**Kick-off: folding camera quadcopter**

Our beginners' range needs a small camera drone for people who film holidays and garden flights. They are first-time flyers: they carry it in a bag, they crash it, and they have no tools with them. We plan to make 100,000 a year.

The product is a battery-powered quadcopter that folds for carrying, with a camera in the nose.

**Size and mass**
- Ready to fly, blades turning: within 400 x 350 x 80 mm.
- Folded: into a pouch of 160 x 150 x 80 mm.
- Take-off mass under 250 g, to stay in the lightest regulatory class.

**Flight**
- 0.23 hours (about 14 minutes) per charge, at a mean draw of 28 W from a 3.7 V supply.
- At that nominal voltage, total lift at least 1.25 times the weight.
- It holds its place indoors without help from the pilot.

**Camera**
- Streams 1080p video. The user sets the view by hand anywhere from level to straight down, and it stays there.

**Handling**
- Each arm folds with less than 2 N at its rotor, stays put in flight and gives way in a crash.
- A hard landing can put 10 N upward on any one foot.
- The battery comes out without tools and goes in one way only. It charges in under 5 hours from a phone charger: micro USB type B, 5 V, 1 A.

**Fits**
- The accessory propeller guards have a 2 mm pin that stands 13.8 mm outboard of each rotor axis.

**Environment**
- Dry, calm air, up to 35 °C.

Processes and suppliers are open.

---

## What 28 W must lift

I aim for 215 g, so each rotor carries 54 g, or 0.53 N. The power needed falls as the propeller grows. At 158 mm across, the ideal hover power is 0.53^1.5 / √(2 × 1.2 × 0.0196) = 1.8 W per rotor. A 65 mm propeller straight on a small motor needs 2.4 times that, 4.3 W. With nearly half of the shaft power lost in the blades, four of those take about 33 W before any motor loss. The large propeller wins.

It turns slowly, at about 4,600 rpm in hover, and needs 3.4 W / 482 rad/s = 7.1 mN·m. An 8.5 x 23 mm coreless motor gives 0.68 mN·m per ampere, so direct drive would take over 10 A. A 9:59 gear pair at 85% efficiency gives 0.68 × 6.56 × 0.85 = 3.8 mN·m per ampere. After 0.12 A of idle current, 2 A covers hover. The limit of 3 A gives 10.9 mN·m.

## Arms on two storeys

The hinges of one side lie 86 mm apart and each arm is about 77 mm long, so folded arms overlap. At one height, the folded rear pod would have to lie outside the front hinge, 12 mm further out, and the folded craft would grow from 135 to about 159 mm. The pouch allows 150.

So the rear arms sit low and the front arms high. The rear arms fold forward 118° first; the front ones then fold back 108° above them. The rear propeller caps end 36.0 mm above the ground, and the front arms' motor troughs begin at 40.6 mm. The front legs make up that height. In plan the front and rear rotor discs overlap by 1 mm, which is harmless with 35.7 mm between their heights.

A rigid propeller on the folded front arm would reach 54 mm beyond the shell's tail and make the craft 187 mm long. Each blade therefore swings on a post 8.7 mm from the rotor axis, and spin throws it out.

## A motor that lies in the arm

A motor standing beside a spur wheel would sit 10.2 mm from the rotor axis and reach 14.5 mm out. With its shaft it is 28 mm tall, against a pod of 22.4 mm. Laid in the arm, the can fits a channel 11.8 mm wide and its pinion drives a crown wheel in a round pod of 11.5 mm radius.

Lift pulls the wheel away from the pinion, so a steel collar on the shaft runs against the upper bush and fixes the mesh. At rest the rotor sinks 0.1 mm, less than the 0.12 mm tip clearance. The propeller hub runs 0.3 mm over the pod's roof, which limits how far a hard push can drive the wheel down.

The motor loses 2² × 0.26 = 1 W in hover. Slots above and below it let air through. I estimate 70 °C at the can.

## Hinges that click and give way

A friction hinge holding 0.07 N·m at 4 mm radius would need about 58 N of steady clamping at a friction of 0.3, and plastic creeps under that. I use a detent. Each arm ends in a drum 8.3 mm high on a 6.1 mm post of the lower shell. An acetal leaf presses its nose into a notch at either end of travel. Each notch lies 1° short, so the nose pushes the arm to its stop.

The rotor's reaction on the hinge is at most 10.9 mN·m, about a sixth of the detent's estimated 0.07 N·m. A blow in the folding direction folds the arm; one the other way goes into the shell's stop.

Each front leg stands 3 mm deep in a socket of the arm, so landing loads go mostly into the arm and spare the pod cover that holds the lower bush.

## A body split along a step

The seam runs 55 mm above the ground at the nose and 24 mm behind the shoulders. Both heights lie just above the hinge drums, at 54.3 and 23.5 mm. All four arms drop onto their posts before the top shell closes. Its bosses stand inside the hollow posts, and one screw through each ties the shells together where the arms pull.

The battery slides in from the tail. A belly door would take the place of the downward camera that holds position, the video module and the power key. The 10 x 30 x 52 mm cell sits in a case with its own charger and USB socket. A rib on the lid fits a notch in the window, so it enters one way, and a sprung latch lets go at about 5 N by estimate.

The camera head turns on two 4 mm pivots. Rubber rings, squeezed by a fifth, hold it, and moulded stops end the travel at 0° and 90°.

## Moulds for 100,000 a year

At this volume injection moulding suits nearly every plastic piece. Shells, arms and covers are ABS with walls of 1.1 to 1.3 mm. The arms are channels open below, so they leave a straight-pull tool, and separate covers close them. Left and right arms need their own cavities; pod covers, legs and hubs are symmetrical and serve both sides. Only the shells need slides, for the lamp and battery windows.

Propellers are PA6 for toughness. Crown wheels and leaves are acetal, for sliding and springing. The stainless rotor shafts are cold headed, then ground on the journals. Foam pads and the camera's faceplate are die cut. Motors with pinions, bushes, cameras, video module, cell, connectors and screws are bought.

## Wires past a moving joint

Two 0.8 mm leads run inside each arm, turn down round the hinge post and reach a plug on the flight board. Folding unwinds them. The nose camera's ribbon and the serial lead have loops, so the belly cover can be wired lying 60 mm from the body.

## Assembly and repair

Each arm is built complete: bushes, shaft and wheel, motor, covers and, in front, the leg. The camera, lamps and tray with the flight board go into the lower shell. Arms and leaves follow from above, then the top shell with six screws from below. The plugs go in through the belly, which then closes. Propellers and battery finish the job.

A motor change reverses this: the belly opens to free the plug, the top shell comes off to let the arm out, and then the arm's covers come off. The pod cover clamps the can, and its dab of silicone peels off.

## Check against the brief

- **Open size:** met, 354 x 315 x 72 mm within 400 x 350 x 80.
- **Folded size:** met, 138 x 135 x 72 mm with the blades laid back, for a pouch of 160 x 150 x 80. Nothing holds the blades there, so the pouch must.
- **Mass:** met by estimate. Body 54, battery 50, arms 4 × 18, propellers 4 × 4, boards 12 and camera 10 make 214 g, under the limit of 250.
- **Flight time:** to be tested. 3.7 V × 1.8 Ah / 28 W = 0.238 h, so 0.23 h needs 97% of the cell's rated energy. That leaves no reserve for landing or ageing; if the test falls short, it needs a larger cell or a lower draw.
- **Lift:** to be tested. At 5,700 rpm it is 4 × 54 × (5,700/4,600)² = 332 g. With voltage drops I expect 310 g at 3.7 V, 1.44 times the weight.
- **Position hold and video:** to be tested.
- **Camera tilt:** range met, 0° to 90° between the stops; holding to be tested.
- **Folding force:** to be tested. 0.07 N·m / 0.076 m = 0.9 N. Holding in flight and giving way in a crash are to be tested too. Against its stop an arm can't give way, as when a rear one is hit from ahead; that is missed until the stop yields too.
- **Landing:** to be tested. Beside the front hinge, 10 N × 80 mm / 33 mm³ = 24 MPa, against about 40 for ABS. The drum's hollow for the wires and the post behind it are the doubtful places. The post alone would see 10 N × 85 mm / 22 mm³ = 39 MPa: what the top shell's boss and ribs take must be worked out, or the post thickened. A rear foot sees only 10 N / 23 mm² = 0.4 MPa.
- **Battery change:** met. A finger frees the latch; the rib makes the case 16.2 mm high, and the window beside its notch is 15.35 mm.
- **Charging:** to be tested. 1.8 Ah / 0.5 A = 3.6 h, plus the slow finish.
- **Guards:** place met, a 2.2 mm hole at 13.8 mm. A 2 mm hole would leave the pin no play; this one leaves 0.2 mm. In front the leg's spigot begins 1.5 mm below the hole's mouth, and its hollow alone would end 0.1 mm short of the pin's outer side, so a 2.4 mm bore runs down through it. The pin finds 7.8 mm of depth in front and 8 mm at the rear. The fit is to be tested, since the brief doesn't give the pin's length.
- **Heat at 35 °C:** to be tested.

One more point stays open: the motor plugs are rated at 3 A, exactly the current limit. Their heating at 35 °C must be measured, or larger plugs fitted. One trade-off remains. The gears and motors have no seals, so the craft must stay dry.

design.py (build123d, millimetres) builds the pieces and their assembly, and ends with product, the parts list, where each made piece names the folder of its shop programs. Its other words: bodies: what moves as one, the first standing still; joins: how the copies of a body hold; joints: a tree, each at 0 in the pose drawn; stops: copies that meet at the end of a range; couples: gears, screws, belts and cables; followers: pushed along until they touch; cables: drawn only; order: each copy with the way it comes from, and how far; show: about six seconds of the product at work; bends: pressed aside as the other moves; limbs: a latch, tab or flap that bends as part of its piece; yearly: how many are made in a year; spec: the ratings, loads, sizes and flows of such a product; drives: what moves each axis; tools: tool points with their payload; balances: it walks, flies, swims or balances. Part 1 of 3:

FILE: design.py
"""Folding camera quadcopter with four geared, brushed rotors. The nose points to -y, the craft's left is +x."""

import functools
import math

from build123d import *


def both(x, y):
    """A place on the left and its twin on the right."""
    return [(x, y), (-x, y)]


# ---- Moulding and fastening
WALL = 1.3  # body shells
THIN = 1.1  # arms, covers, camera
DRAFT = 1
RIB_DRAFT = 0.6
SEAM = 0.1  # gap at a cover's edge
SMALL_PILOT, SMALL_CLEAR, SMALL_HEAD, SMALL_BOSS = 1.1, 1.6, 3, 3.3  # thread-forming screw 1.4
LARGE_PILOT, LARGE_CLEAR, LARGE_HEAD, LARGE_BOSS = 1.35, 1.9, 3.5, 4  # thread-forming screw 1.7

# ---- Layout of the rotors
FRONT_X, REAR_X, ROTOR_Y = 97.3, 98.2, 78.5
SWEEP = 27  # of each arm from the cross axis
FRONT_Z, REAR_Z = 40.7, 5  # rim of the pods
ROTOR_R = 79
PROPELLER_ANGLES = [-119, -29, -38, -113]  # as they stand: front left, front right, rear left, rear right
FRONT_FOLD, REAR_FOLD = 108, 118  # until each arm lies against the body
BLADE_SWING = (-123, 119)  # of blade A on its post, from the cap to the hub
STOWED_HUB, STOWED_BLADES = 50, (75, -110)  # both blades lie back along a folded arm

# ---- Pod and arm: origin on the rotor axis at the pod's rim, +x away from the body, +y toward the tail on the left side
POD_R, POD_WALL_H, POD_H = 11.5, 19.3, 22.4
POD_ROOF = [(9.6, 20.6), (4, POD_H)]
ROOF_SLOT_R, ROOF_SLOT_W, ROOF_SLOT_ARC = 8.3, 1.3, 30
ARM_HALF = 5.9
ARM_EDGE = 1.2
FRONT_SEAM, FRONT_TOP = 5.3, 13.6
REAR_SEAM, REAR_TOP = 1.9, 15
FRONT_ROOT, REAR_ROOT = (-76.2, -2.5), (-77.7, -3.8)  # hinge axes
FRONT_NECK, REAR_NECK = (-52, -63), (-58, -70)  # the arm narrows between these
CRANK_LOW, CRANK_HIGH = (-56.8, -69.5), (-60.5, -69)  # the rear arm climbs between these, below and above
REAR_ROOT_Z = 10.2
VENT_X = [-34.8 + 7.3 * k for k in range(4)]
VENT_Y, VENT_L, VENT_W, VENT_SHORT = 2.5, 4.6, 1.7, 3
EAR = (-10.5, 8.4)  # the two screws beside each pod
EAR_D, EAR_SEAT, EAR_SEAM, EAR_H, EAR_TOP = 4.9, 0.4, 1.5, 5.3, 8.5
LUG_END, LUG_HALF, GUARD_X, GUARD_D = 17, 3.5, 13.8, 2.2  # socket for a propeller guard's 2 mm pin
FRONT_LUG, REAR_LUG = (3.3, 7.8), (0, 8)
LABEL_X, LABEL_TOP = (-59.5, -41.5), 10.3  # tab of the front root cover
BACKING_Y, BACKING_LAP, BACKING_TAPER = -3.6, 1.5, 4.5  # the arm's wall runs on behind that tab: its inner face, and its lap and run-out at each end
COVER_SCREWS = [(-42, 0), (-54, 0)]
COVER_LOW, COVER_LIFT = 1.9, 2.2  # underside of the front root cover; the rear one lies higher, behind its arm's leading wall
COVER_SEAT, COVER_BOSS_TOP, TONGUE_TOP = 3.2, 4.2, 5.4
CRADLE_END, CRADLE_LOW, CRADLE_R = -38.5, -0.1, 4.5
CUP_D, CUP_LOW, CUP_HOLE = 10.8, -3.6, 3  # boss under the pod
COVER_DIMPLE, NECK_SLOT = (-8.5, 0), (-66, -1.7)
LEG_ROWS = [(FRONT_LUG[0], 6.6, LUG_END, LUG_HALF), (-4, 6.7, 16.7, 3.4), (-FRONT_Z, 7.1, 11, 1.9)]  # height, inner face, outer face, half width
LEG_CORE = [(7, 7.6, 14.7, 1.3), (-9.5, 7.8, 14.5, 1.12), (-24, 8, 12.3, 0.95)]  # likewise
LEG_SCREW = (6.6, 4.6)
LEG_EAR_LOW, LEG_SEAT = -5.4, -2.6
LEG_SPIGOT, LEG_PLAY, LEG_PAD = 3, 0.03, 2 * POD_R + 0.04  # the leg's top stands in the lug, against a pad on the pod

# ---- Arm hinge
DRUM_R, DRUM_H, DRUM_WALL = 5.4, 8.3, 1.2
POST_D, JOURNAL_PLAY, HINGE_FLOAT = 6.1, 0.2, 0.05  # the float, above and below the drum, lets an arm tip 0.6 degrees
SPIGOT_D, SPIGOT_L = 3.95, 4  # the top shell's boss, in the post
FRONT_WAY, REAR_WAY, WAY_H = (92, 1.3), (-70, -0.3), 4.5  # the drum is hollow for the leads on one side only: which way, and from how far out
FRONT_RIBS, REAR_RIBS = [(0, 8, 5.4), (180, 12, 1.1), (250, 5.2, 1.1)], [(-12, 8, 3.6), (90, 8, 1.1), (160, 5.2, 1.1)]  # under the drum: angle, length and width
CROSS_RIB = 4.4  # over the drum
NOTCH_DEPTHS, NOTCH_FLOOR, NOTCH_FLANK, NOTCH_LEAD = (0.4, 0.3), 0.7, 35, 1  # open and folded; each lies a degree short, so that the nose presses the arm to its stop
LEAF_L, LEAF_SPAN, LEAF_T, LEAF_H, LEAF_AT, LEAF_LOW = 22.6, 20, 1.4, 5.6, 7, 2.2
LEAF_NOSE, LEAF_PRELOAD = 1.9, 0.35  # in the open notch; the journal gives up 0.1 of it
LEAF_THIN, LEAF_KNEE, LEAF_FOOT = 0.8, 7, 0.6  # the leaf tapers from its nose to the knees, so that it bends evenly, and stands on a foot at each end
NECK_WEB = (7, 2.7)  # behind the stop: from the hinge, and down from the ceiling

# ---- Rotor drive: the motor lies behind the arm's vents and turns a crown wheel in the pod
MOTOR_D, MOTOR_L, MOTOR_SHAFT, MOTOR_STUB, MOTOR_NOSE = 8.5, 23, 1, 5, 3  # coreless motor 8523
MOTOR_X, MOTOR_Z = -12.2, 5.4  # front face and axis
CELL_VOLTS, TORQUE_PER_AMP, GEAR_EFFICIENCY = 3.7, 0.00068, 0.85
IDLE_AMPS, RATED_AMPS, PEAK_AMPS, TOP_RPM = 0.12, 2.3, 3, 5700  # the rotor's speed at that peak
SADDLE_X, SADDLE_CRUSH = [(a + b) / 2 for a, b in zip(VENT_X, VENT_X[1:])], 0.04
MODULE, PINION_TEETH, CROWN_TEETH, PRESSURE, SHIFT = 0.3, 9, 59, 20, 0.3
BACKLASH, TIP_CLEARANCE = 0.12, 0.12  # in flight, as drawn; both are larger than the end play takes when the rotor rests
RATIO = CROWN_TEETH / PINION_TEETH
PINION_L, PINION_GAP = 3.8, 0.8
CROWN_R, CROWN_RIM, CROWN_T, CROWN_HUB, SPOKES, SPOKE_W = (8.7, 9.6), (7.7, 9.7), 1.2, 4.2, 6, 1.5
BUSH_BORE, BUSH_D, BUSH_L, TOWER_D = 2, 4, 3, 6.2  # sintered bush 2 x 4 x 3
BUSH_FLATS, BUSH_CRUSH = 8, 0.09
LOW_BUSH_Z, HIGH_BUSH_Z, END_PLAY = -2.4, 15, 0.1
JOURNAL_D, WHEEL_SEAT_D, COLLAR_D, COLLAR_T, GRIP = 1.96, 2.2, 3.4, 0.8, 0.06
COLLAR_Z = HIGH_BUSH_Z - COLLAR_T  # lift holds the steel collar against the upper bush, which sets the depth of the mesh
WHEEL_Z = LOW_BUSH_Z + BUSH_L + END_PLAY
SHAFT_LOW, WHEEL_SEAT_LOW, SHAFT_TOP = -2.9, 6.5, 30
FLATS, FLATS_Z, HUB_GRIP = 1.5, 24.7, 0.03  # two flats turn the hub, and their ends stop it
CLIP_D, CLIP_BORE, CLIP_GAP, CLIP_T, GROOVE_W = 4, 1.5, 1.28, 0.4, 0.45  # retaining washer DIN 6799 1.5

# ---- Propeller: heights above the pod's rim
HUB_Z, HUB_T, HUB_W, HUB_BOSS = 23.2, 2, 7.6, 4.6
HUB_FOOT = POD_H + 0.3  # the hub's boss runs this low, so that a push on the propeller lands on the pod's roof and spares the teeth
POST_X, BLADE_POST, EYE_D, EYE_T, EYE_PLAY = 8.7, 3.4, 7, 3.4, 0.1
CAP_Z = HUB_Z + HUB_T + EYE_T + 2 * EYE_PLAY
CAP_T, CAP_RING, CAP_RING_H, CAP_DOME = 1.3, 5.6, 0.8, 0.9
BLADE_Z = HUB_Z + HUB_T + EYE_PLAY + EYE_T / 2
BLADE_EDGE = 0.6
BLADE = [  # radius, leading edge, trailing edge, pitch angle, thickness, camber, rise
    (10.7, 2.6, -2.6, 0, 2.4, 0, 0), (13.7, 3.2, -3.2, 4, 2.3, 0, 0), (17.5, 6.3, -7.3, 15, 2, 0.4, 0), (23, 8.7, -10.2, 19, 1.8, 0.9, 0),
    (30, 9.3, -10, 20, 1.6, 1, 0.1), (39, 9.2, -9, 19, 1.5, 1, 0.3), (50, 8.6, -7.5, 17, 1.4, 0.8, 0.5), (61, 7.5, -5.9, 15, 1.3, 0.7, 0.7),
    (71, 6, -4.4, 13, 1.1, 0.5, 0.9), (76.5, 4.9, -3.6, 12, 1, 0.4, 1), (ROTOR_R, 3.4, -2.6, 12, 1, 0.3, 1)]
BLADE_SPANS = (BLADE[:2], BLADE[1:4], BLADE[3:])  # neck, shoulder, and the blade from just inside its widest place out

# ---- Body
SEAM_FRONT, SEAM_REAR, SEAM_STEP = 55, 24, (-13.2, -11.5)  # the shells part high at the nose and low behind the shoulders
NOSE_TIP, NOSE_R = -78.5, 66
NOSE = [(18, -76), (29.5, -62.5), (33, -50), (35.5, -24), (24.5, -13)]  # corners at the seam
NOSE_LEAN = [18, 3, 3, 2]  # of the facets between them, below the seam
NOSE_FACE = [(0, SEAM_FRONT), (0.8, 50.8), (2.4, 49)]  # set-back and height
CHIN = [(-75.5, 49.6), (-61, 44.6)]
UNDER_SHOULDER = [(25, -61, 44.5), (25, -13, 38.1), (35.1, -24, 40.7)]
SIDE, TAIL, BELLY = 25, 54.5, 10.5
FIN, FIN_Y, FIN_KNEE = 21, -40, 20  # the belly's sides run forward beside the camera
BILGE = [(FIN, FIN_Y + 1, FIN_KNEE), (19.4, -26, BELLY), (24.6, 22, BELLY)]
TAIL_CUT = [(44.3, BELLY), (TAIL, 17)]
TAPER = [(SIDE, 39), (19.4, TAIL)]  # clears the rear rotors
CROWN_RISE, CORNER_R = 1.3, 2
ROOF = [  # along the body: the crease's place and height, the slope outside it and its blend
    (-82, 19.5, 54.9, 15, 1.5), (-70, 19.5, 57.9, 15, 1.5), (-58, 19.5, 60, 15, 1.5), (-46, 19.5, 61.3, 15, 1.5), (-34, 19.5, 62.1, 15, 1.5), (-22, 19.6, 62.6, 17, 1.7),
    (-10, 20, 62.7, 33, 2.8), (2, 20.2, 62.5, 54, 4.5), (14, 20, 61.9, 62, 5.5), (26, 19.5, 60.5, 63, 5.5), (38, 18.6, 58.2, 63, 5), (50, 17.6, 55.6, 63, 4), (62, 16.8, 52.6, 63, 3.5)]
LOW_LEDGE = [(23, 28.5), (35.7, 31.3), (36.4, 47), (21, TAIL)]  # the fork for the rear arm
HIGH_LEDGE = [(23, 20), (35.7, 30), (36.4, 47), (21, TAIL)]
LEDGE_TOP, LEDGE_SILL = 28.2, (REAR_Z + REAR_ROOT_Z - HINGE_FLOAT, 13.2)
SLOT_SILL = [(-38, FRONT_Z + FRONT_SEAM - HINGE_FLOAT), (-31, 42.3)]  # of the front arm's slot
SCOOP_HALF, SCOOP_CORNER = 19.6, 4.5
SCOOP = [(-21.5, 8.5, 1.6), (-27.6, 13.5, 1.4), (-31, 19.5, 1.1), (-32.7, 27, 1), (-33.3, 36, 1), (-33.7, 47, 1), (-34.1, 58, 1)]  # its back, by height, and the wall's slant
RECESS_HALF, RECESS_Y, RECESS_TOP = 16.5, (-68.5, -33.6), 48.7
NOSE_SCREW, NOSE_SEAT = (16.2, -71.2), 51.5
SHOULDER_VENTS, SHOULDER_VENT_X = [(-31, 2.6), (-27.3, 4), (-23.6, 2.6)], 26.2  # place and length
LAMP = [(3.6, 1.5), (16, 1.5), (16.2, 8.8), (12.6, 8.8), (3.9, 4.2)]  # on the corner facet: along it and down it
LAMP_AT, LED_D, LED_BACK = (11.6, 4.6), 3, 8.3  # the LED looks forward from behind this place
FLANK_TABS = (1, 15)
HATCH_HALF, HATCH_Y, HATCH_GAP = 17.9, (-22.8, 42.8), 0.2
HATCH_SCREWS = [*both(14.8, -19.4), *both(14.8, 37.3)]
HATCH_SEAT, LUG_Z, LUG_POCKET = 12.1, (13.2, 14.5), 1.3
WELL_RIM = (5.3, 0.6)  # round the two rear screws
PANEL_HALF, PANEL_END, PANEL_LOW = 12.6, 8, 9.3
RAIL_X, RAIL_R, RAIL_Y, RAIL_LOW = 15.2, 2.6, (-16, 12), 8.3
RAIL_GROOVES, RAIL_MOUTH = (-46, -15, 15, 46), (1.7, 3.4)  # angles from below; radius and depth of the air inlet in its front
GRILLE_Y, GRILLE_PITCH, GRILLE_SLOT = (-13.7, -8, -2.3), 6, (4.4, 1.7)
INLET_Y, INLET_PITCH, INLET_D, INLETS = -20, 2.4, 1.3, 9
FLOW_AT, STATUS_AT, KEY_AT, DIMPLE, DRAIN = (-2.5, 33), (4.6, 33), (0, 23.5), (12.7, 24.5), (5, 40.6)
FLOW_OVAL = (12.6, 7.4, 0.25)
FOOT, FOOT_TOP, FOOT_TIP = (25.7, 33.8), (5.4, 8.4), (4.4, 6.6)
KEY_W, KEY_L, KEY_DISH, KEY_SEAT = 5, 3.6, (6.6, 0.7), BELLY + 1.6  # the key lies flush with the belly, in a dish for the fingertip
KEY_STEM, KEY_GAP, KEY_TRAVEL = 2.6, 0.4, 0.25  # idle stroke before the switch, and the switch's own

# ---- Battery, tray and boards
PACK_HALF, PACK_Y, PACK_Z, PACK_SEAM, PACK_WALL = 17, (-20, 59.5), (36.4, 51.4), 44, 1.2
PACK_PLAY = 0.25
PACK_KEY = (5, 1.5, 1.2)  # a rib on the lid, so that the pack enters one way only: place, width, height
PACK_GRIPS, GRIP_RIB = (55.2, 57.1), (0.9, 0.5)
PACK_VENTS, PACK_VENT = (-8.4, -6, -3.6), (7, 1.2)  # over and under the charger
CELL, CELL_Y, CELL_TAPE, TAPE = (30, 52, 10), -2, (22, 34), 1.5  # pouch cell 103052
LATCH_HALF, LATCH_T, LATCH_ROOT, LATCH_CATCH, BARB = 6.5, 1.7, 40, 52.8, 0.8  # lets go at about 5 N
LATCH_LIFT, LATCH_STOP = 5.3, 1.8  # its end then meets the lid, clear of the cell
PACK_BOARD, PACK_BOARD_Y, PACK_BOARD_Z, PACK_HOLES = (30.6, 15.4), -11, 40.4, both(12.9, 5)
PACK_SCREWS, PACK_SEAT = [*((x, y + PACK_BOARD_Y) for x, y in PACK_HOLES), *both(12.9, PACK_Y[1] - 4.1)], 39.2
CELL_PADS = [(9, 4.3), (4.2, 4.3)]
PROBE, PROBE_AT, PROBE_PITCH, PROBE_PAD_Y = (3.6, 12, 0.5), (-9.4, 24), 1.6, 6.35  # film thermistor on the cell
BOARD_T = 1
CONTACT_X, CONTACT, CONTACT_PITCH, CONTACT_BLADE = 6, (11, 6.5, 5), 5, (0.6, 5.5, 2.6)  # two-pole blade connector
CONTACT_Z = PACK_BOARD_Z + BOARD_T + CONTACT[2] / 2
USB_X, USB = -8, (7.5, 5, 2.5)  # micro USB type B
TRAY_TOP, TRAY_T, TRAY_Y, TRAY_WALL_TOP = PACK_Z[0] - 0.1, 1.2, (-26.6, 46), 45
TRAY_SCREWS, TRAY_EAR = both(13.5, -29.6), (10.7, 16.2, -31.9)  # the ears end at the wall behind the camera, which takes the pack's blow in a crash
TRAY_RAIL, TRAY_HOLDERS = (9, 52.6), (2, 40)  # rails that run on to the window, and ribs of the top shell that keep the tray down
BOARD, BOARD_Y, BOARD_Z, BOARD_HOLES = (40, 48), 8.5, 29, [*both(17, -21), *both(17, 21)]
MOTOR_SOCKETS = [*both(15.4, -14.6), *both(15.4, -6)]  # on the board: front pair, rear pair
LAMP_SOCKETS, LINK_SOCKET, BATTERY_PADS, BAROMETER, AERIAL_PAD = both(15.4, 2), (-15.4, 12), both(2.7, -21), (8.5, 20), (-18, 16.5)
PH, EH = (2, 1.9, 4.5), (2.5, 2.5, 3.8)  # JST PH (2 A) and EH (3 A): pitch, length beyond the poles, width
SOCKET_H, PLUG_H = 6, 1.8
SWITCH_W, SWITCH_H, SWITCH_BODY, SWITCH_BUTTON = 6, 5, 3.5, 3.5
FOAM, FOAM_HOLE = (7, 7, 3), 3.8
WIFI, WIFI_Y, WIFI_Z, WIFI_HOLES = (24, 30), 0, 15.2, [*both(9.5, 12.5), (0, -5.2)]
WIFI_AERIAL, WIFI_AERIAL_AT = (4, 24, 0.4), (15.2, 0)
SENSOR_W, SENSOR_H, LENS_D, LENS_H = 7, 3, 5, 2  # camera modules

# ---- Nose camera: origin on the tilt axis
CAMERA = (0, -54, 30.4)
HEAD_HALF, HEAD_R, HEAD_BACK, HEAD_CORNER = 12, 8.3, 8.5, 4
BEZEL_Y, FACE_Y, FACE, FACE_CORNER, FACE_T, LENS_X = -6, -10, (19.6, 13.2), 2.6, 0.5, -3.4
BEZEL_SLOT, BEZEL_RIBS, CHEEK_RIBS = (7.6, 2.6), (7, 7.9, 8.8), (1.8, 2.6, 3.4, 4.2)
HEAD_SCREW_X = 9.1
TRUNNION_D, TRUNNION_END, STOP_LUG = 4, 17.3, (15.8, 4.5, 1.5)
RING_X, RING_CORD, RING_SEAT = 14.4, 1, 5.6  # O-ring 4 x 1, squeezed by a fifth
CHEEK, DISC_X, DISC_R, BAR_Y, ROLL_R, ROLL_END = (12.6, 18.8), 21.2, 7, (10.6, 15.2), 9.9, 18.8
YOKE_SCREWS = [*both(15.7, -5.4), *both(15.7, 12.2)]
YOKE_SEAT = -2
NECK_HALF, NECK_SCREWS = 7.5, both(4, 14.7)
MOUNT_T, MOUNT_SKIRT, MOUNT_STUDS, RIBBON_SLOT = 1.2, 11, both(11, -8.5), (-4, 8.3, 12, 2)
RIBBON_WINDOW = (12, 3)  # in the head's back; it and the slots pass the ribbon's 9 mm tail
TILT = 90


# ---- Ways of the leads on the left side
LEAD, LAMP_LEAD, BATTERY_LEAD, CELL_LEAD, PROBE_LEAD, RIBBON = 0.8, 0.6, 1.5, 1.4, 0.4, 0.3
LEAD_RING, PLUG_BEND = 3.65, 3.5
FRONT_CHANNEL = [(-34.8, 2.7, 6.9), (-35.5, 2.7, 6.9), (-39, 3.1, 7.3), (-43, 3.3, 7.8), (-52.5, 3.1, 8), (-58, 1.7, 8), (-63, 0.45, 8), (-68, 0.3, 8), (-72, 0.4, 7.5)]  # in the arm
REAR_CHANNEL = [(-34.8, 2.7, 6.9), (-35.5, 2.7, 6.9), (-39, 3.2, 7.6), (-43, 3.3, 8.4), (-54, 3.2, 9), (-62, 0.9, 10.9), (-67, -1.4, 12.8), (-71, -2.2, 13.1), (-73.3, -3.2, 13)]
FRONT_TURNS = [(62, 6.7), (92, 5.8), (125, 4.7)]  # round the post: angle and height
REAR_TURNS = [(-14, 12.7), (-55, 11.9), (-100, 10.4), (-145, 8.9)]
FRONT_INSIDE = [(25.4, -41.7, 44.7, 0), (23.8, -39, 44.2, 0), (23.4, -34, 43.5, 0), (21.7, -30, 43, 0), (20.3, -26.8, 38.5, 0.4), (20.4, -25.5, 30, 0.4), (19.4, -22.4, 21, 0.4), (17, -15.6, 16.8, 0)]  # and the pair's spread
REAR_INSIDE = [(26.6, 38.1, 13.5, 0), (24, 38.7, 13.6, 0), (21.7, 37.3, 13.8, 0), (20.6, 34, 14.2, 0), (20.2, 29, 15, 0), (19, 20, 15, 0), (16.2, 12, 15.4, 0)]
LAMP_RUN = [(24, -52.8, 52.2, 0.8), (23, -50.5, 55.3, 0.4), (20.5, -46, 56.4, 0.4), (17.4, -40, 55.5, 0.4), (16.8, -33, 53, 0.4), (18, -28.5, 47, 0.4), (18.5, -27, 37, 0.4), (18.8, -25, 29, 0.4),
            (20.6, -17, 24.5, 0.4), (21, -6, 21, 0.4), (20.1, 1.5, 17.5, 0.4)]
NOSE_RIBBON = [(-3.4, -58.9, 32.4), (-3.4, -57, 32.4), (-2.2, -48, 32.4), (-2.2, -46, 32.4), (-2.3, -44.4, 34.2), (-3.2, -44.3, 40), (-4, -45.7, 46.5), (-4, -45.6, 50), (-4, -43, 52), (-4, -34, 52),
               (-4, -31, 48.5), (-4, -30.4, 34), (-4, -28.6, 26), (-4, -23, 23.5), (-4, -19, 23.4), (-4, 6, 23.4), (-4, 9, 23.4), (-4, 10.6, 21.8), (-4, 9, 20.2), (-4, 6, 20.2), (-4, -15, 20.2), (-4, -17.5, 20.2),
               (-4, -19.2, 18.5), (-4, -17.5, 16.8), (-4, -16, 16.8), (-4, -14.5, 16.8)]  # folded twice over the WiFi module, so that the cover comes 60 away
BELLY_RIBBON = [(-2.5, 31.5, 16), (-2.5, 31.5, 16.5), (-2.8, 30, 18), (-4, 24, 18.2), (-2.8, 18.5, 17.3), (-2, 15.5, 16.8), (-2, 14.5, 16.8)]
LINK_RUN = [(-15.4, 20.5, 20.2), (-15.4, 20.5, 19.9), (-15.4, 21.4, 17.6), (-15.2, 23.7, 16.7), (-15, 24.5, 16.7), (-11.5, 31, 16.6), (-10.3, 37, 16.6), (-10.2, 42, 16.6), (-10.2, 44, 16.6), (-10.2, 46.2, 17.5), (-10.2, 47.1, 19.7), (-10.2, 46.2, 21.9),
            (-10.2, 44, 22.8), (-10.2, 42, 22.8), (-10.2, 34, 22.4), (-10.2, 22, 21.4), (-10.1, 15, 19.6), (-10, 10, 17.7), (-10, 7.5, 17.5), (-10, 7, 17.5)]  # with a loop as long
COAX_RUN = [(11.3, -2.5, 17.1), (11.8, -2.3, 17.1), (13.8, -0.5, 16.3), (15, 4, 13.6), (15.2, 8.5, 12.6), (15.2, 10, 12.4)]
AERIAL_RUN = [(18, 25, 28), (18, 25, 27.3), (18.2, 26, 25.2), (18.6, 29, 24.2), (18.8, 42, 24), (16.5, 48, 24), (11, 50, 24)]  # a quarter wave


def tan(degrees):
    return math.tan(math.radians(degrees))


def polar(radius, degrees):
    return radius * math.cos(math.radians(degrees)), radius * math.sin(math.radians(degrees))


def abreast(x, y):
    """A place on an arm and its twin across the arm's middle."""
    return [(x, y), (x, -y)]


def peg(at, root, tip, d, draft=RIB_DRAFT):
    """A drafted boss or cored hole along z, d across at its tip."""
    base = Plane((*at, root), z_dir=(0, 0, math.copysign(1, tip - root)))
    if not draft:
        return Solid.make_cylinder(d / 2, abs(tip - root), base)
    return Solid.make_cone(d / 2 + abs(tip - root) * tan(draft), d / 2, abs(tip - root), base)


def bore(at, z0, z1, d):
    """A short hole or post along z, without draft."""
    return peg(at, z0, z1, d, 0)


def lead_in(at, mouth, floor, d):
    way = math.copysign(1, floor - mouth)
    return Solid.make_cone(d / 2 + 0.3, d / 2 - 0.1, 0.4, Plane((*at, mouth - way * 0.1), z_dir=(0, 0, way)))


def seat(at, mouth, floor, d):
    """The straight bore of a press fit, with its lead-in."""
    return bore(at, mouth, floor, d).fuse(lead_in(at, mouth, floor, d))


def pilot(at, mouth, floor, d):
    """The cored hole for a thread-forming screw, d across at half its depth, with its lead-in."""
    return peg(at, mouth, floor, d - abs(floor - mouth) * tan(RIB_DRAFT)).fuse(lead_in(at, mouth, floor, d))


def inward(points, by):
    """An anticlockwise outline with every side moved inward."""
    out = []
    for a, b, c in zip(points[-1:] + points[:-1], points, points[1:] + points[:1]):
        m, n = (Vector(p[1] - q[1], q[0] - p[0]).normalized() for p, q in ((a, b), (b, c)))
        out.append(tuple(Vector(b) + (m + n) * (by / (1 + m.dot(n))))[:2])
    return out


def flat(points, z, radius=0):
    face = Face(Wire.make_polygon([(x, y, z) for x, y in points]))
    return face.fillet_2d(radius, face.vertices()) if radius else face


def slab(points, root, tip, draft=DRAFT, radius=0):
    """A prism along z on an anticlockwise outline at its root, narrowing toward its tip."""
    if not draft:
        return Solid.extrude(flat(points, root, radius), (0, 0, tip - root))
    if radius:
        lean = abs(tip - root) * tan(draft)
        return Solid.make_loft([flat(points, root, radius).outer_wire(), flat(inward(points, lean), tip, max(radius - lean, 0.3)).outer_wire()], ruled=True)
    return Solid.extrude_taper(flat(points if tip > root else points[::-1], root), (0, 0, tip - root), draft)


def oblong(x0, x1, y0, y1):
    (x0, x1), (y0, y1) = sorted((x0, x1)), sorted((y0, y1))
    return [(x0, y0), (x1, y0), (x1, y1), (x0, y1)]


def rib(x0, x1, y0, y1, root, tip, draft=RIB_DRAFT, radius=0):
    """A drafted rib, pad or notch along z, with these sizes at its tip."""
    return slab(inward(oblong(x0, x1, y0, y1), -abs(tip - root) * tan(draft)), root, tip, draft, radius)


def brick(x0, x1, y0, y1, z0, z1, radius=0):
    return slab(oblong(x0, x1, y0, y1), z0, z1, 0, radius)


def across(profile, y0, y1):
    """An (x, z) profile drawn along y."""
    return Solid.extrude(Face(Wire.make_polygon([(x, y0, z) for x, z in profile])), (0, y1 - y0, 0))


def sideways(profile, x0, x1):
    """A (y, z) profile drawn along x."""
    return Solid.extrude(Face(Wire.make_polygon([(x0, y, z) for y, z in profile])), (x1 - x0, 0, 0))


def whole(half):
    """An outline given from nose to tail on the left side, closed by its mirror image."""
    return [*half, *((-x, y) for x, y in half[::-1])]


def twins(*shapes):
    """Features of the left side with their mirror images."""
    return [*shapes, *(s.mirror(Plane.YZ) for s in shapes)]


def mirrored(piece, about):
    with BuildPart() as other:
        add(piece)
        mirror(about=about, mode=Mode.REPLACE)
    return other.part


# ---------------------------------------------------------------- Rotor drive

def involute(radius):
    """Pressure angle of the pinion's flank at this radius, and half the angle that a tooth spans there."""
    pitch, alpha = MODULE * PINION_TEETH / 2, math.radians(PRESSURE)
    angle = math.acos(min(pitch * math.cos(alpha) / radius, 1))
    half = (math.pi / 2 + 2 * SHIFT * math.tan(alpha)) / PINION_TEETH + math.tan(alpha) - alpha - math.tan(angle) + angle
    return angle, half


PINION_TIP, PINION_ROOT = MODULE * (PINION_TEETH / 2 + SHIFT + 0.9), MODULE * (PINION_TEETH / 2 + SHIFT - 1.3)
CROWN_TIP_Z, CROWN_ROOT_Z = MOTOR_Z + PINION_ROOT + TIP_CLEARANCE, MOTOR_Z + PINION_TIP + TIP_CLEARANCE


@functools.cache
def make_pinion():
    base = MODULE * PINION_TEETH / 2 * math.cos(math.radians(PRESSURE))
    radii = [base + (PINION_TIP - base) * k / 4 for k in range(5)]
    pitch = 360 / PINION_TEETH
    with BuildPart() as pinion:
        with BuildSketch():
            with BuildLine():
                for k in range(PINION_TEETH):
                    rising, falling = ([polar(r, k * pitch + side * math.degrees(involute(r)[1])) for r in radii] for side in (-1, 1))
                    foot = math.degrees(involute(base)[1])
                    Line(polar(PINION_ROOT, k * pitch - foot), rising[0])
                    Spline(rising)
                    ThreePointArc(rising[-1], polar(PINION_TIP, k * pitch), falling[-1])
                    Spline(falling[::-1])
                    Line(falling[0], polar(PINION_ROOT, k * pitch + foot))
                    ThreePointArc(*(polar(PINION_ROOT, k * pitch + a) for a in (foot, pitch / 2, pitch - foot)))
            make_face()
        extrude(amount=PINION_L)
        add(bore((0, 0), 0, PINION_L, MOTOR_SHAFT), mode=Mode.SUBTRACT)  # comes fitted on the motor's 1 mm shaft
    return pinion.part


def crown_tooth():
    """A face-gear tooth: at each radius it is the rack that rolls on the pinion there."""
    sections = []
    for radius in CROWN_R:
        rolling = radius / RATIO
        angle, half = involute(rolling)
        width = lambda z: rolling * (math.pi / PINION_TEETH - half) + (z - MOTOR_Z - rolling) * math.tan(angle) - BACKLASH / 2
        sections.append(Wire.make_polygon([(radius, side * width(z), z) for side, z in ((-1, CROWN_ROOT_Z), (-1, CROWN_TIP_Z), (1, CROWN_TIP_Z), (1, CROWN_ROOT_Z))]))
    return Solid.make_loft(sections, ruled=True)


@functools.cache
def make_crown_wheel():
    with BuildPart() as wheel:
        with BuildSketch(Plane.XY.offset(CROWN_ROOT_Z)):
            Circle(CROWN_RIM[1])
            Circle(CROWN_RIM[0], mode=Mode.SUBTRACT)
            with PolarLocations(CROWN_RIM[0] / 2 + 0.2, SPOKES):
                Rectangle(CROWN_RIM[0], SPOKE_W)
        extrude(amount=CROWN_T)
        add([peg((0, 0), CROWN_ROOT_Z, end, CROWN_HUB) for end in (WHEEL_Z, COLLAR_Z)])
        with PolarLocations(0, CROWN_TEETH, 180):
            add(crown_tooth())
        add(seat((0, 0), COLLAR_Z, WHEEL_SEAT_LOW - 0.4, WHEEL_SEAT_D - GRIP), mode=Mode.SUBTRACT)  # pressed on the shaft's knurl, up to the collar
        add(peg((0, 0), WHEEL_Z, WHEEL_SEAT_LOW - 0.4, WHEEL_SEAT_D + 0.1), mode=Mode.SUBTRACT)
    return wheel.part


SHAFT_PROFILE = [  # radius, height; knurled in the wheel
    (0, SHAFT_LOW), (JOURNAL_D / 2 - 0.3, SHAFT_LOW), (JOURNAL_D / 2, SHAFT_LOW + 0.3), (JOURNAL_D / 2, WHEEL_SEAT_LOW - 0.4), (WHEEL_SEAT_D / 2, WHEEL_SEAT_LOW),
    (WHEEL_SEAT_D / 2, COLLAR_Z), (COLLAR_D / 2, COLLAR_Z), (COLLAR_D / 2, HIGH_BUSH_Z), (JOURNAL_D / 2, HIGH_BUSH_Z),
    (JOURNAL_D / 2, SHAFT_TOP - 0.3), (JOURNAL_D / 2 - 0.3, SHAFT_TOP), (0, SHAFT_TOP)]


def make_rotor_shaft():
    with BuildPart() as shaft:
        with BuildSketch(Plane.XZ):
            Polygon(*SHAFT_PROFILE, align=None)
            with Locations((CLIP_BORE / 2, CAP_Z)):
                Rectangle(1, GROOVE_W, align=Align.MIN, mode=Mode.SUBTRACT)
        revolve(axis=Axis.Z)
        add([brick(-2, 2, y, 2 * y, FLATS_Z, SHAFT_TOP) for _, y in abreast(0, FLATS / 2)], mode=Mode.SUBTRACT)
    return shaft.part


def make_rotor_clip():
    with BuildPart() as clip:
        with BuildSketch():
            Circle(CLIP_D / 2)
            Circle(CLIP_BORE / 2, mode=Mode.SUBTRACT)
            Rectangle(CLIP_D, CLIP_GAP, align=(Align.MIN, Align.CENTER), mode=Mode.SUBTRACT)
        extrude(amount=CLIP_T)
    return clip.part


def bush_seat(mouth, floor):
    """A bore of flats: the bush crushes their middles, so that the tower isn't stretched."""
    corner = (BUSH_D - BUSH_CRUSH) / 2 / math.cos(math.pi / BUSH_FLATS)
    return slab([polar(corner, 360 / BUSH_FLATS * (k + 0.5)) for k in range(BUSH_FLATS)], mouth, floor, 0).fuse(lead_in((0, 0), mouth, floor, BUSH_D))


def make_bush():
    with BuildPart() as bush:
        with BuildSketch():
            Circle(BUSH_D / 2)
            Circle(BUSH_BORE / 2, mode=Mode.SUBTRACT)
        extrude(amount=BUSH_L)
        chamfer(bush.edges().filter_by(GeomType.CIRCLE), 0.15)
    return bush.part


def make_motor_can():
    with BuildPart() as can:
        with Locations((0, 0, -MOTOR_L / 2)):
            Cylinder(MOTOR_D / 2, MOTOR_L)
        chamfer(can.edges().group_by(Axis.Z)[-1], 0.25)
        with Locations((0, 0, 0.2)):
            Cylinder(MOTOR_NOSE / 2, 0.6)
        with Locations((0, 0, -MOTOR_L)):
            Cylinder(MOTOR_D / 2 - 0.5, 0.8, mode=Mode.SUBTRACT)  # the brush cap lies inside the rolled rim
        with PolarLocations(MOTOR_D * 0.3, 3, 90):
            Hole(0.35, 0.6)
        with Locations((0, 0, 0.5)):
            Hole(MOTOR_SHAFT / 2 + 0.03, MOTOR_L - 1.5)
    return can.part


def make_motor_shaft():
    with BuildPart() as shaft:
        with Locations((0, 0, MOTOR_STUB)):
            Cylinder(MOTOR_SHAFT / 2, MOTOR_STUB + MOTOR_L - 3, align=(Align.CENTER, Align.CENTER, Align.MAX))
        chamfer(shaft.edges().group_by(Axis.Z)[-1], 0.1)
    return shaft.part


# ---------------------------------------------------------------- Propeller

def make_propeller_hub():
    with BuildPart() as hub:
        with BuildSketch(Plane.XY.offset(HUB_Z)):
            SlotCenterToCenter(2 * POST_X, HUB_W)
        extrude(amount=HUB_T, taper=DRAFT)
        add([peg((0, 0), HUB_Z + HUB_T, CAP_Z, HUB_BOSS), peg((0, 0), HUB_Z, HUB_FOOT, HUB_BOSS)])
        add([bore(at, HUB_Z + HUB_T, CAP_Z, BLADE_POST) for at in both(POST_X, 0)])  # straight journals; the cap seats on them, so the blades stay free
        add([seat(at, CAP_Z, HUB_Z, SMALL_PILOT) for at in both(POST_X, 0)], mode=Mode.SUBTRACT)
        flats = [brick(-2, 2, y, 2 * y, FLATS_Z, CAP_Z) for _, y in abreast(0, (FLATS - HUB_GRIP) / 2)]
        add(seat((0, 0), HUB_FOOT, CAP_Z, JOURNAL_D - HUB_GRIP).cut(*flats), mode=Mode.SUBTRACT)  # a light press; the clip holds it on
    return hub.part


def make_propeller_cap():
    top = CAP_Z + CAP_T
    with BuildPart() as cap:
        with BuildSketch(Plane.XY.offset(CAP_Z)):
            SlotCenterToCenter(2 * POST_X, HUB_W)
        extrude(amount=CAP_T, taper=3)
        add([peg(at, top, top + CAP_RING_H, CAP_RING, 20) for at in both(POST_X, 0)])
        add(peg((0, 0), top, top + CAP_DOME, HUB_BOSS - 1, 35))
        add([peg(at, top + CAP_RING_H, top - 0.3, SMALL_HEAD + 0.2) for at in both(POST_X, 0)], mode=Mode.SUBTRACT)
        add([bore(at, CAP_Z, top, SMALL_CLEAR) for at in both(POST_X, 0)], mode=Mode.SUBTRACT)
        add([bore((0, 0), CAP_Z, SHAFT_TOP + 0.1, JOURNAL_D + 0.2), bore((0, 0), CAP_Z, CAP_Z + GROOVE_W, CLIP_D + 0.3)], mode=Mode.SUBTRACT)  # shuts the clip in
    return cap.part


def chord(row):
    """Leading edge, middle and trailing edge of a blade section's camber line, about the blade's eye."""
    radius, lead, trail, pitch, _, camber, rise = row
    return [Vector(radius - POST_X, y, rise + y * tan(pitch) + bow) for y, bow in ((lead, 0), ((lead + trail) / 2, camber), (trail, 0))]


def aerofoil(row):
    lead, middle, trail = chord(row)
    land, half = Vector(0, 0, BLADE_EDGE / 2), Vector(0, 0, row[4] / 2)
    return Wire([Edge.make_three_point_arc(lead + land, middle + half, trail + land), Edge.make_line(trail + land, trail - land),
                 Edge.make_three_point_arc(trail - land, middle - half, lead - land), Edge.make_line(lead - land, lead + land)])


@functools.cache
def make_blade_b():
    """Turns anticlockwise, seen from above."""
    with BuildPart() as blade:
        add([Solid.make_loft([aerofoil(row) for row in span]) for span in BLADE_SPANS])
        add(bore((0, 0), -EYE_T / 2, EYE_T / 2, EYE_D))
        add(bore((0, 0), -EYE_T / 2, EYE_T / 2, BLADE_POST + 0.25), mode=Mode.SUBTRACT)
    return blade.part


def make_blade_a():
    return mirrored(make_blade_b(), Plane.XZ)


# ---------------------------------------------------------------- Arms

def pod_form(inset=0):
    """The drum round the gears; with an inset, the room inside it."""
    low = -1 if inset else 0
    profile = [(0, low), (POD_R - inset - low * tan(DRAFT), low), (POD_R - inset - POD_WALL_H * tan(DRAFT), POD_WALL_H - inset / 2),
               *((r - inset / 3, z - inset * 1.05) for r, z in POD_ROOF), (0, POD_H - inset * 1.05)]
    with BuildPart() as pod:
        with BuildSketch(Plane.XZ) as section:
            Polygon(*profile, align=None)
            fillet([v for v in section.vertices() if v.X > POD_R / 2 and v.Y > POD_WALL_H / 2], 1.5)
        revolve(axis=Axis.Z)
    return pod.part


def arm_outline(root, neck, end=-8):
    back = root[1] + DRUM_R - 0.4
    return [(root[0], -ARM_HALF), (end, -ARM_HALF), (end, ARM_HALF), (neck[0], ARM_HALF), (neck[1], back), (root[0], back)]


def crank(low, high, start=0):
    """The rear arm from the side: so far above its underside, and so far below its top."""
    root_top = REAR_ROOT_Z + DRUM_H
    return across([(start, REAR_SEAM + low), (start, REAR_TOP - high), (CRANK_HIGH[0] - high / 5, REAR_TOP - high), (CRANK_HIGH[1] - high / 5, root_top - high), (-90, root_top - high),
                   (-90, REAR_ROOT_Z + low), (CRANK_LOW[1] + low / 3, REAR_ROOT_Z + low), (CRANK_LOW[0] + low / 3, REAR_SEAM + low)], -20, 20)


def beam_form(front, inset=0):
    """The channel from pod to hinge; with an inset, the room inside it."""
    outline = inward(arm_outline(FRONT_ROOT, FRONT_NECK) if front else arm_outline(REAR_ROOT, REAR_NECK), inset)
    seam = FRONT_SEAM if front else REAR_SEAM
    with BuildPart() as beam:
        add(slab(outline, seam - bool(inset), FRONT_TOP - inset if front else REAR_ROOT_Z + DRUM_H + 1))
        if not front:
            add(crank(-20 if inset else 0, inset), mode=Mode.INTERSECT)
        if not inset:
            top = FRONT_TOP if front else REAR_TOP
            fillet([e for e in beam.edges() if e.bounding_box().min.Z > top - 0.01 and e.bounding_box().size.X > 1], ARM_EDGE)
    return beam.part


def drum_low(front):
    return FRONT_SEAM if front else REAR_ROOT_Z


def lift(front):
    return 0 if front else COVER_LIFT


def trailing_cut(grow=0):
    """The rear arm's trailing wall ends level with its root cover."""
    return brick(-90, CRADLE_END - grow, -ARM_HALF + THIN + 0.6, 10, 0, COVER_LOW + COVER_LIFT)


def lug_form(front, inset=0):
    low, high = FRONT_LUG if front else REAR_LUG
    return slab(inward(oblong(POD_R - 3, LUG_END, -LUG_HALF, LUG_HALF), inset), low - bool(inset), high - inset, 2, 2 - inset)


def lug_hollow(front, play=0):
    low, high = FRONT_LUG if front else REAR_LUG
    wall = THIN + play
    return rib(POD_R - 3, LUG_END - wall, wall - LUG_HALF, LUG_HALF - wall, low - 1, high - THIN, radius=2 - wall)


def under_lug():
    return brick(POD_R - 3, LUG_END, -LUG_HALF, LUG_HALF, 0, FRONT_LUG[0])


def leg_pad(play=0, low=0):
    """The pod's wall inside the lug and under it."""
    return peg((0, 0), REAR_LUG[1], low, LEG_PAD + 2 * (play + low * tan(RIB_DRAFT)))


def motor_seat(grow=0):
    return Solid.make_cylinder(MOTOR_D / 2 + grow, MOTOR_L, Plane((MOTOR_X, 0, MOTOR_Z), z_dir=(-1, 0, 0)))


def cradle_gap(front, play=0):
    """Where the pod's wall gives way to the cover's cradle."""
    return rib(-POD_R - 2, -8, -ARM_HALF - play, ARM_HALF + play, -1, FRONT_SEAM if front else REAR_SEAM)


def label_tab(grow=0):
    """The notch in the front arm's leading wall, or the tab that fills it."""
    (x0, x1), top = LABEL_X, LABEL_TOP + grow
    lean = (LABEL_TOP - FRONT_SEAM + 1) * tan(4)
    tab = across([(x0 - grow - lean, FRONT_SEAM - 1), (x1 + grow + lean, FRONT_SEAM - 1), (x1 + grow, top), (x0 - grow, top)], -ARM_HALF - 1, -ARM_HALF + THIN + 0.5)
    return tab.fillet(1.5 + grow, tab.edges().filter_by(Axis.Y).group_by(Axis.Z)[-1])


def label_backing(grow=0):
    """The front arm's leading wall, set in behind the tab."""
    x0, x1 = LABEL_X[0] - BACKING_LAP, LABEL_X[1] + BACKING_LAP
    wall, ceiling = THIN * 0.6 - ARM_HALF, FRONT_TOP - THIN / 2
    plan = [(x0 - BACKING_TAPER, wall), (x1 + BACKING_TAPER, wall), (x1, BACKING_Y), (x0, BACKING_Y)]
    return slab(inward(plan, -grow - (ceiling - FRONT_SEAM) * tan(RIB_DRAFT)), ceiling, FRONT_SEAM, RIB_DRAFT)


def detent_notches(front):
    """Where the leaf's nose lies on the drum, open and folded."""
    root, low = FRONT_ROOT if front else REAR_ROOT, drum_low(front)
    angles = (180 + SWEEP - NOTCH_LEAD, 180 + SWEEP - FRONT_FOLD + NOTCH_LEAD) if front else (180 - SWEEP + NOTCH_LEAD, 180 - SWEEP + REAR_FOLD - NOTCH_LEAD)
    floor, mouth = NOTCH_FLOOR / 2 + 0.03, NOTCH_FLOOR / 2 + 0.03 + tan(NOTCH_FLANK)
    wedge = lambda r: slab([(r, -floor), (r + 1, -mouth), (r + 1, mouth), (r, floor)], low + DRUM_H, low, RIB_DRAFT)
    return [Location((*root, 0), (0, 0, angle)) * wedge(DRUM_R - 0.05 - depth) for angle, depth in zip(angles, NOTCH_DEPTHS)]


def lead_way(front):
    """The hollow in the drum's lower half that leads from the arm's channel round the post."""
    root, low = FRONT_ROOT if front else REAR_ROOT, drum_low(front)
    angle, start = FRONT_WAY if front else REAR_WAY
    side = Location((*root, 0), (0, 0, angle)) * rib(start, 9, -9, 9, low - 1, low + WAY_H)
    return peg(root, low - 1, low + WAY_H, 2 * (DRUM_R - DRUM_WALL)).fuse(beam_form(front, THIN)) & side


def vent_slots(z):
    """Cooling slots over or under the motor."""
    with BuildSketch(Plane.XY.offset(z)) as slots:
        with Locations(*(at for x in VENT_X[:-1] for at in abreast(x, VENT_Y))):
            SlotOverall(VENT_L, VENT_W)
        with Locations(*abreast(VENT_X[-1] - 0.7, VENT_Y)):
            SlotOverall(VENT_SHORT, VENT_W)
    return slots.sketch


@functools.cache
def arm(front):
    root, low = FRONT_ROOT if front else REAR_ROOT, drum_low(front)
    top, high = FRONT_TOP if front else REAR_TOP, low + DRUM_H
    ceiling, inner = top - THIN / 2, ARM_HALF - THIN / 2
    with BuildPart() as piece:
        add([pod_form(), beam_form(front), lug_form(front)])
        if front:
            add(leg_pad() & under_lug())
        for at in abreast(*EAR):
            web = rib(at[0] - 1.2, at[0] + 1.2, at[1], at[1] * 0.6, 0, EAR_TOP - 0.5)
            add([peg(at, 0, EAR_H, EAR_D - 0.1), peg(at, EAR_H, EAR_TOP, EAR_D - 1.2, 3), web])
            add(bore(at, -1, EAR_SEAM, EAR_D + 0.3), mode=Mode.SUBTRACT)
        add(pod_form(THIN), mode=Mode.SUBTRACT)
        add(beam_form(front, THIN) & rib(-90, MOTOR_X, -9, 9, -1, POD_WALL_H), mode=Mode.SUBTRACT)
        add(rib(MOTOR_X - 1, -8, THIN - ARM_HALF + 0.3, ARM_HALF - THIN - 0.3, -1, MOTOR_Z + 2.4), mode=Mode.SUBTRACT)  # for the pinion; the wall above stops the motor
        add(cradle_gap(front), mode=Mode.SUBTRACT)
        add(lug_hollow(front) - leg_pad(low=-2), mode=Mode.SUBTRACT)
        add(bore((GUARD_X, 0), 0, 10, GUARD_D), mode=Mode.SUBTRACT)
        # Hinge: a solid drum that bears on the shell's post over its whole height
        add(peg(root, low, high, 2 * DRUM_R - 0.1))
        add([peg(root, low, high, POST_D + JOURNAL_PLAY), lead_in(root, low, high, POST_D + JOURNAL_PLAY + 0.2)], mode=Mode.SUBTRACT)
        add(lead_way(front), mode=Mode.SUBTRACT)
        add(detent_notches(front), mode=Mode.SUBTRACT)
        along, deep = NECK_WEB
        add(rib(root[0] + along - 0.55, root[0] + along + 0.55, -9, 9, high, high - THIN - deep) & beam_form(front, THIN / 2))  # backs the wall that meets the stop
        # Saddles that the cover clamps the motor in, and its rear stop
        add([rib(x - 0.5, x + 0.5, -inner, inner, ceiling, MOTOR_Z + 1.5) - motor_seat() for x in SADDLE_X])
        add(rib(MOTOR_X - MOTOR_L - 1.1, MOTOR_X - MOTOR_L - 0.1, -1.2, 1.2, ceiling, MOTOR_Z + 2.8))
        # Tower for the upper bush
        add(peg((0, 0), POD_H - THIN / 2, HIGH_BUSH_Z, TOWER_D))
        add([bush_seat(HIGH_BUSH_Z, HIGH_BUSH_Z + BUSH_L), peg((0, 0), HIGH_BUSH_Z, POD_H + 1, BUSH_BORE + 0.6)], mode=Mode.SUBTRACT)
        # Screw bosses
        for at, tip in zip(COVER_SCREWS, (TONGUE_TOP, COVER_BOSS_TOP)):
            add(peg(at, ceiling, tip + lift(front), SMALL_BOSS))
            add(pilot(at, tip + lift(front), COVER_SEAT + lift(front) + 6.8, SMALL_PILOT), mode=Mode.SUBTRACT)
        add([pilot(at, EAR_SEAM, EAR_SEAT + 5.6, SMALL_PILOT) for at in abreast(*EAR)], mode=Mode.SUBTRACT)
        # Cooling slots over the motor and in the pod's roof
        extrude(vent_slots(top - THIN - 0.01), THIN + 0.1, mode=Mode.SUBTRACT)
        with BuildSketch(Plane.XY.offset(POD_WALL_H - 1)):
            for k in range(4):
                SlotArc(Edge.make_circle(ROOF_SLOT_R, start_angle=45 + 90 * k - ROOF_SLOT_ARC / 2, end_angle=45 + 90 * k + ROOF_SLOT_ARC / 2), ROOF_SLOT_W)
        extrude(amount=POD_H - POD_WALL_H + 1, mode=Mode.SUBTRACT)
        if front:
            add(label_backing())
            add(label_tab(SEAM * 1.5) & rib(-90, 0, -9, THIN + 0.06 - ARM_HALF, FRONT_SEAM - 1, LABEL_TOP + 0.5), mode=Mode.SUBTRACT)
        else:
            add(trailing_cut(), mode=Mode.SUBTRACT)
    return piece.part


def make_front_arm_left():
    return arm(True)


def make_front_arm_right():
    return mirrored(arm(True), Plane.XZ)


def make_rear_arm_left():
    return arm(False)


def make_rear_arm_right():
    return mirrored(arm(False), Plane.XZ)


def cradle_form(front, inset=0):
    """The half-round trough under the motor; with an inset, the room inside it."""
    seam = FRONT_SEAM if front else REAR_SEAM
    top = FRONT_SEAM + 1
    drafted = lambda a, b, low: [(a + inset + (top - low) * tan(DRAFT), low), (b - inset - (top - low) * tan(DRAFT), low), (b - inset, top), (a + inset, top)]
    with BuildPart() as cradle:
        add(sideways(drafted(SEAM - ARM_HALF, ARM_HALF - SEAM, CRADLE_LOW + inset), CRADLE_END - 1, 0))
        fillet(cradle.edges().filter_by(Axis.X).group_by(Axis.Z)[0], CRADLE_R - inset)
        add(across(drafted(CRADLE_END, -6, CRADLE_LOW - 1), -9, 9), mode=Mode.INTERSECT)
        if not inset:
            split(bisect_by=Plane.XY.offset(seam), keep=Keep.BOTTOM)
    return cradle.part


def cradle_collar(front):
    """The stretch of the pod's wall that stands on the cover, round the cradle."""
    seam = FRONT_SEAM if front else REAR_SEAM
    return peg((0, 0), seam, 0, 2 * POD_R) & rib(-POD_R - 1, -6, SEAM - ARM_HALF, ARM_HALF - SEAM, 0, seam)

def tongue(front):
    """Rises from the cradle's end and reaches over the root cover's screw boss."""
    low, top = COVER_BOSS_TOP + lift(front), TONGUE_TOP + lift(front)
    end, lean = COVER_SCREWS[0][0] - 2.2, lambda z: CRADLE_END + (FRONT_SEAM + 1 - z) * tan(DRAFT)
    return across([(lean(1), 1), (lean(1) + THIN, 1), (lean(top) + THIN, top), (end, top), (end, low), (lean(low), low)], -2.2, 2.2)


@functools.cache
def pod_cover(front):
    inner = ARM_HALF - THIN + (0.1 if front else -0.5)
    with BuildPart() as cover:
        with BuildSketch():
            Circle(POD_R)
            with Locations(*abreast(*EAR)):
                Circle(EAR_D / 2)
            if not front:
                with Locations(((POD_R - 3 + LUG_END) / 2, 0)):
                    RectangleRounded(LUG_END - POD_R + 3, 2 * LUG_HALF, 2)
        extrude(amount=-THIN)
        add([peg((0, 0), -THIN, CUP_LOW, CUP_D, 3), *(bore(at, 0, EAR_SEAM, EAR_D) for at in abreast(*EAR))])
        fillet(cover.edges().group_by(Axis.Z)[0], 0.5)
        add((cradle_form(front).fuse(cradle_collar(front)) - cradle_form(front, THIN)) - peg((0, 0), 9, 0, 2 * (POD_R - THIN - 0.15)))
        add(peg((0, 0), 0, CUP_LOW + THIN, CUP_D - 2 * THIN, 3), mode=Mode.SUBTRACT)
        # Lip that centres the cover in the pod
        add((bore((0, 0), 0, 1.2, 2 * (POD_R - THIN - 0.15)) - bore((0, 0), 0, 1.2, 2 * (POD_R - THIN - 1.15))) & brick(-7, 5, -POD_R, POD_R, 0, 2))
        # Seat for the lower bush
        add(peg((0, 0), CUP_LOW + THIN, LOW_BUSH_Z + BUSH_L, TOWER_D))
        add([bush_seat(LOW_BUSH_Z + BUSH_L, LOW_BUSH_Z), bore((0, 0), CUP_LOW, 0, CUP_HOLE)], mode=Mode.SUBTRACT)
        # Crush ribs under the motor, and the tongue over the root cover's screw boss
        keep = cradle_form(front, THIN / 2)
        add([(rib(x - 0.5, x + 0.5, -inner, inner, CRADLE_LOW, MOTOR_Z - 1.8) & keep) - motor_seat(-SADDLE_CRUSH) for x in SADDLE_X])
        add(tongue(front))
        add([bore(at, -THIN, TONGUE_TOP + COVER_LIFT, SMALL_CLEAR) for at in (COVER_SCREWS[0], *abreast(*EAR))], mode=Mode.SUBTRACT)
        add([bore(at, -THIN, EAR_SEAT, SMALL_HEAD - 0.1) for at in abreast(*EAR)], mode=Mode.SUBTRACT)
        extrude(vent_slots(CRADLE_LOW - 0.1), 2.4, mode=Mode.SUBTRACT)
        add(peg(COVER_DIMPLE, -THIN, 0.2 - THIN, 1.8, 45), mode=Mode.SUBTRACT)
        if front:
            for at in abreast(*LEG_SCREW):
                add(peg(at, 0, 3.5, SMALL_BOSS))
                add(pilot(at, -THIN, 3.5, SMALL_PILOT), mode=Mode.SUBTRACT)
    return cover.part


def make_front_pod_cover():
    return pod_cover(True)


def make_rear_pod_cover():
    return pod_cover(False)


def root_tray(inset=0):
    """The shallow tray under the front arm's label; with an inset, the room inside it."""
    end = CRADLE_END - SEAM + 2 * bool(inset)
    plan = slab(inward(arm_outline(FRONT_ROOT, FRONT_NECK, end), inset), FRONT_SEAM + bool(inset), COVER_LOW + inset, 3)
    ramp = across([(0, COVER_LOW + inset), (0, 9), (FRONT_NECK[1] + inset, 9), (FRONT_NECK[1] + inset, FRONT_SEAM - THIN + inset * 2), (CRANK_LOW[0] - 0.7 + inset / 3, COVER_LOW + inset)], -9, 9)
    return plan & ramp


def cover_screw_seats():
    """Bosses, and the holes through them, for the two screws of a root cover."""
    bosses = [peg(at, COVER_LOW + THIN / 2, COVER_BOSS_TOP, SMALL_HEAD + 2) for at in COVER_SCREWS]
    holes = [hole for at in COVER_SCREWS for hole in (peg(at, COVER_LOW - 0.1, COVER_SEAT, SMALL_HEAD), bore(at, COVER_LOW, COVER_BOSS_TOP + 1, SMALL_CLEAR))]
    return bosses, holes


@functools.cache
def make_front_root_cover_left():
    bosses, holes = cover_screw_seats()
    strip = inward(arm_outline(FRONT_ROOT, FRONT_NECK), THIN + 0.15)
    with BuildPart() as cover:
        add(root_tray())
        add(root_tray(THIN), mode=Mode.SUBTRACT)
        add(label_tab() & rib(-90, 0, 0.06 - ARM_HALF, THIN - 0.06 - ARM_HALF, FRONT_SEAM, LABEL_TOP + 0.5))
        add((slab(strip, FRONT_SEAM, FRONT_SEAM + 1, 0) & brick(-90, FRONT_NECK[1] + THIN, -9, 9, 0, 9)) - bore(FRONT_ROOT, 0, 9, 2 * DRUM_R + 0.3) - label_backing(0.15))  # closes the neck
        with BuildSketch(Plane.XY.offset(FRONT_SEAM)):
            with Locations(NECK_SLOT):
                SlotOverall(3.4, 1)
        extrude(amount=1, mode=Mode.SUBTRACT)
        # The tab's seams run on down the side
        add([across([(x - 0.15, COVER_LOW), (x + 0.15, COVER_LOW), (x + 0.1, FRONT_SEAM), (x - 0.1, FRONT_SEAM)], -ARM_HALF, 0.3 - ARM_HALF) for x in (LABEL_X[0] - 0.5, LABEL_X[1] + 0.5)], mode=Mode.SUBTRACT)
        add(bosses)
        add(holes, mode=Mode.SUBTRACT)
    return cover.part


def make_front_root_cover_right():
    return mirrored(make_front_root_cover_left(), Plane.XZ)


@functools.cache
def make_rear_root_cover_left():
    bosses, holes = cover_screw_seats()
    strip, low = inward(arm_outline(REAR_ROOT, REAR_NECK), THIN + 0.25), COVER_LOW + COVER_LIFT
    with BuildPart() as cover:
        add(slab(strip, 0, REAR_TOP, 0))
        add(crank(0, 0, CRADLE_END - SEAM) & brick(-90, 0, -9, 9, low, 20), mode=Mode.INTERSECT)
        add([crank(THIN * 1.2, -1) & brick(-90, 0, -9, 9, low + THIN, 20), bore(REAR_ROOT, 0, REAR_TOP, 2 * DRUM_R + 0.3)], mode=Mode.SUBTRACT)
        with Locations((0, 0, COVER_LIFT)):
            add(bosses)
            add(holes, mode=Mode.SUBTRACT)
    return cover.part


def make_rear_root_cover_right():
    return mirrored(make_rear_root_cover_left(), Plane.XZ)


def leg_loft(rows, grow=0):
    return Solid.make_loft([flat(inward(oblong(x0, x1, -half, half), -grow), z, half / 2 + grow).outer_wire() for z, x0, x1, half in rows], ruled=True)


def leg_nest():
    """Where the leg gives way to the pod."""
    return leg_pad(LEG_PLAY, -THIN)


def make_leg():
    top = LEG_ROWS[0][0]
    with BuildPart() as leg:
        add(leg_loft(LEG_ROWS))
        add(lug_hollow(True, LEG_PLAY) & brick(0, LUG_END, -LUG_HALF, LUG_HALF, top, top + LEG_SPIGOT))  # takes a push on the foot into the arm
        for x, y in abreast(*LEG_SCREW):
            add([peg((x, y), -THIN, LEG_EAR_LOW, SMALL_HEAD + 1.8, DRAFT), rib(x + 0.6, x + 2.8, y, y / 2, -THIN, LEG_EAR_LOW)])
        add(leg_loft(LEG_CORE), mode=Mode.SUBTRACT)
        add(bore((GUARD_X, 0), 0, 10, GUARD_D + 0.2), mode=Mode.SUBTRACT)  # clears the guard's pin
        add(leg_nest(), mode=Mode.SUBTRACT)
        for at in abreast(*LEG_SCREW):
            add([peg(at, LEG_EAR_LOW - 1, LEG_SEAT, SMALL_HEAD - 0.1), bore(at, LEG_SEAT, 0, SMALL_CLEAR)], mode=Mode.SUBTRACT)
    return leg.part
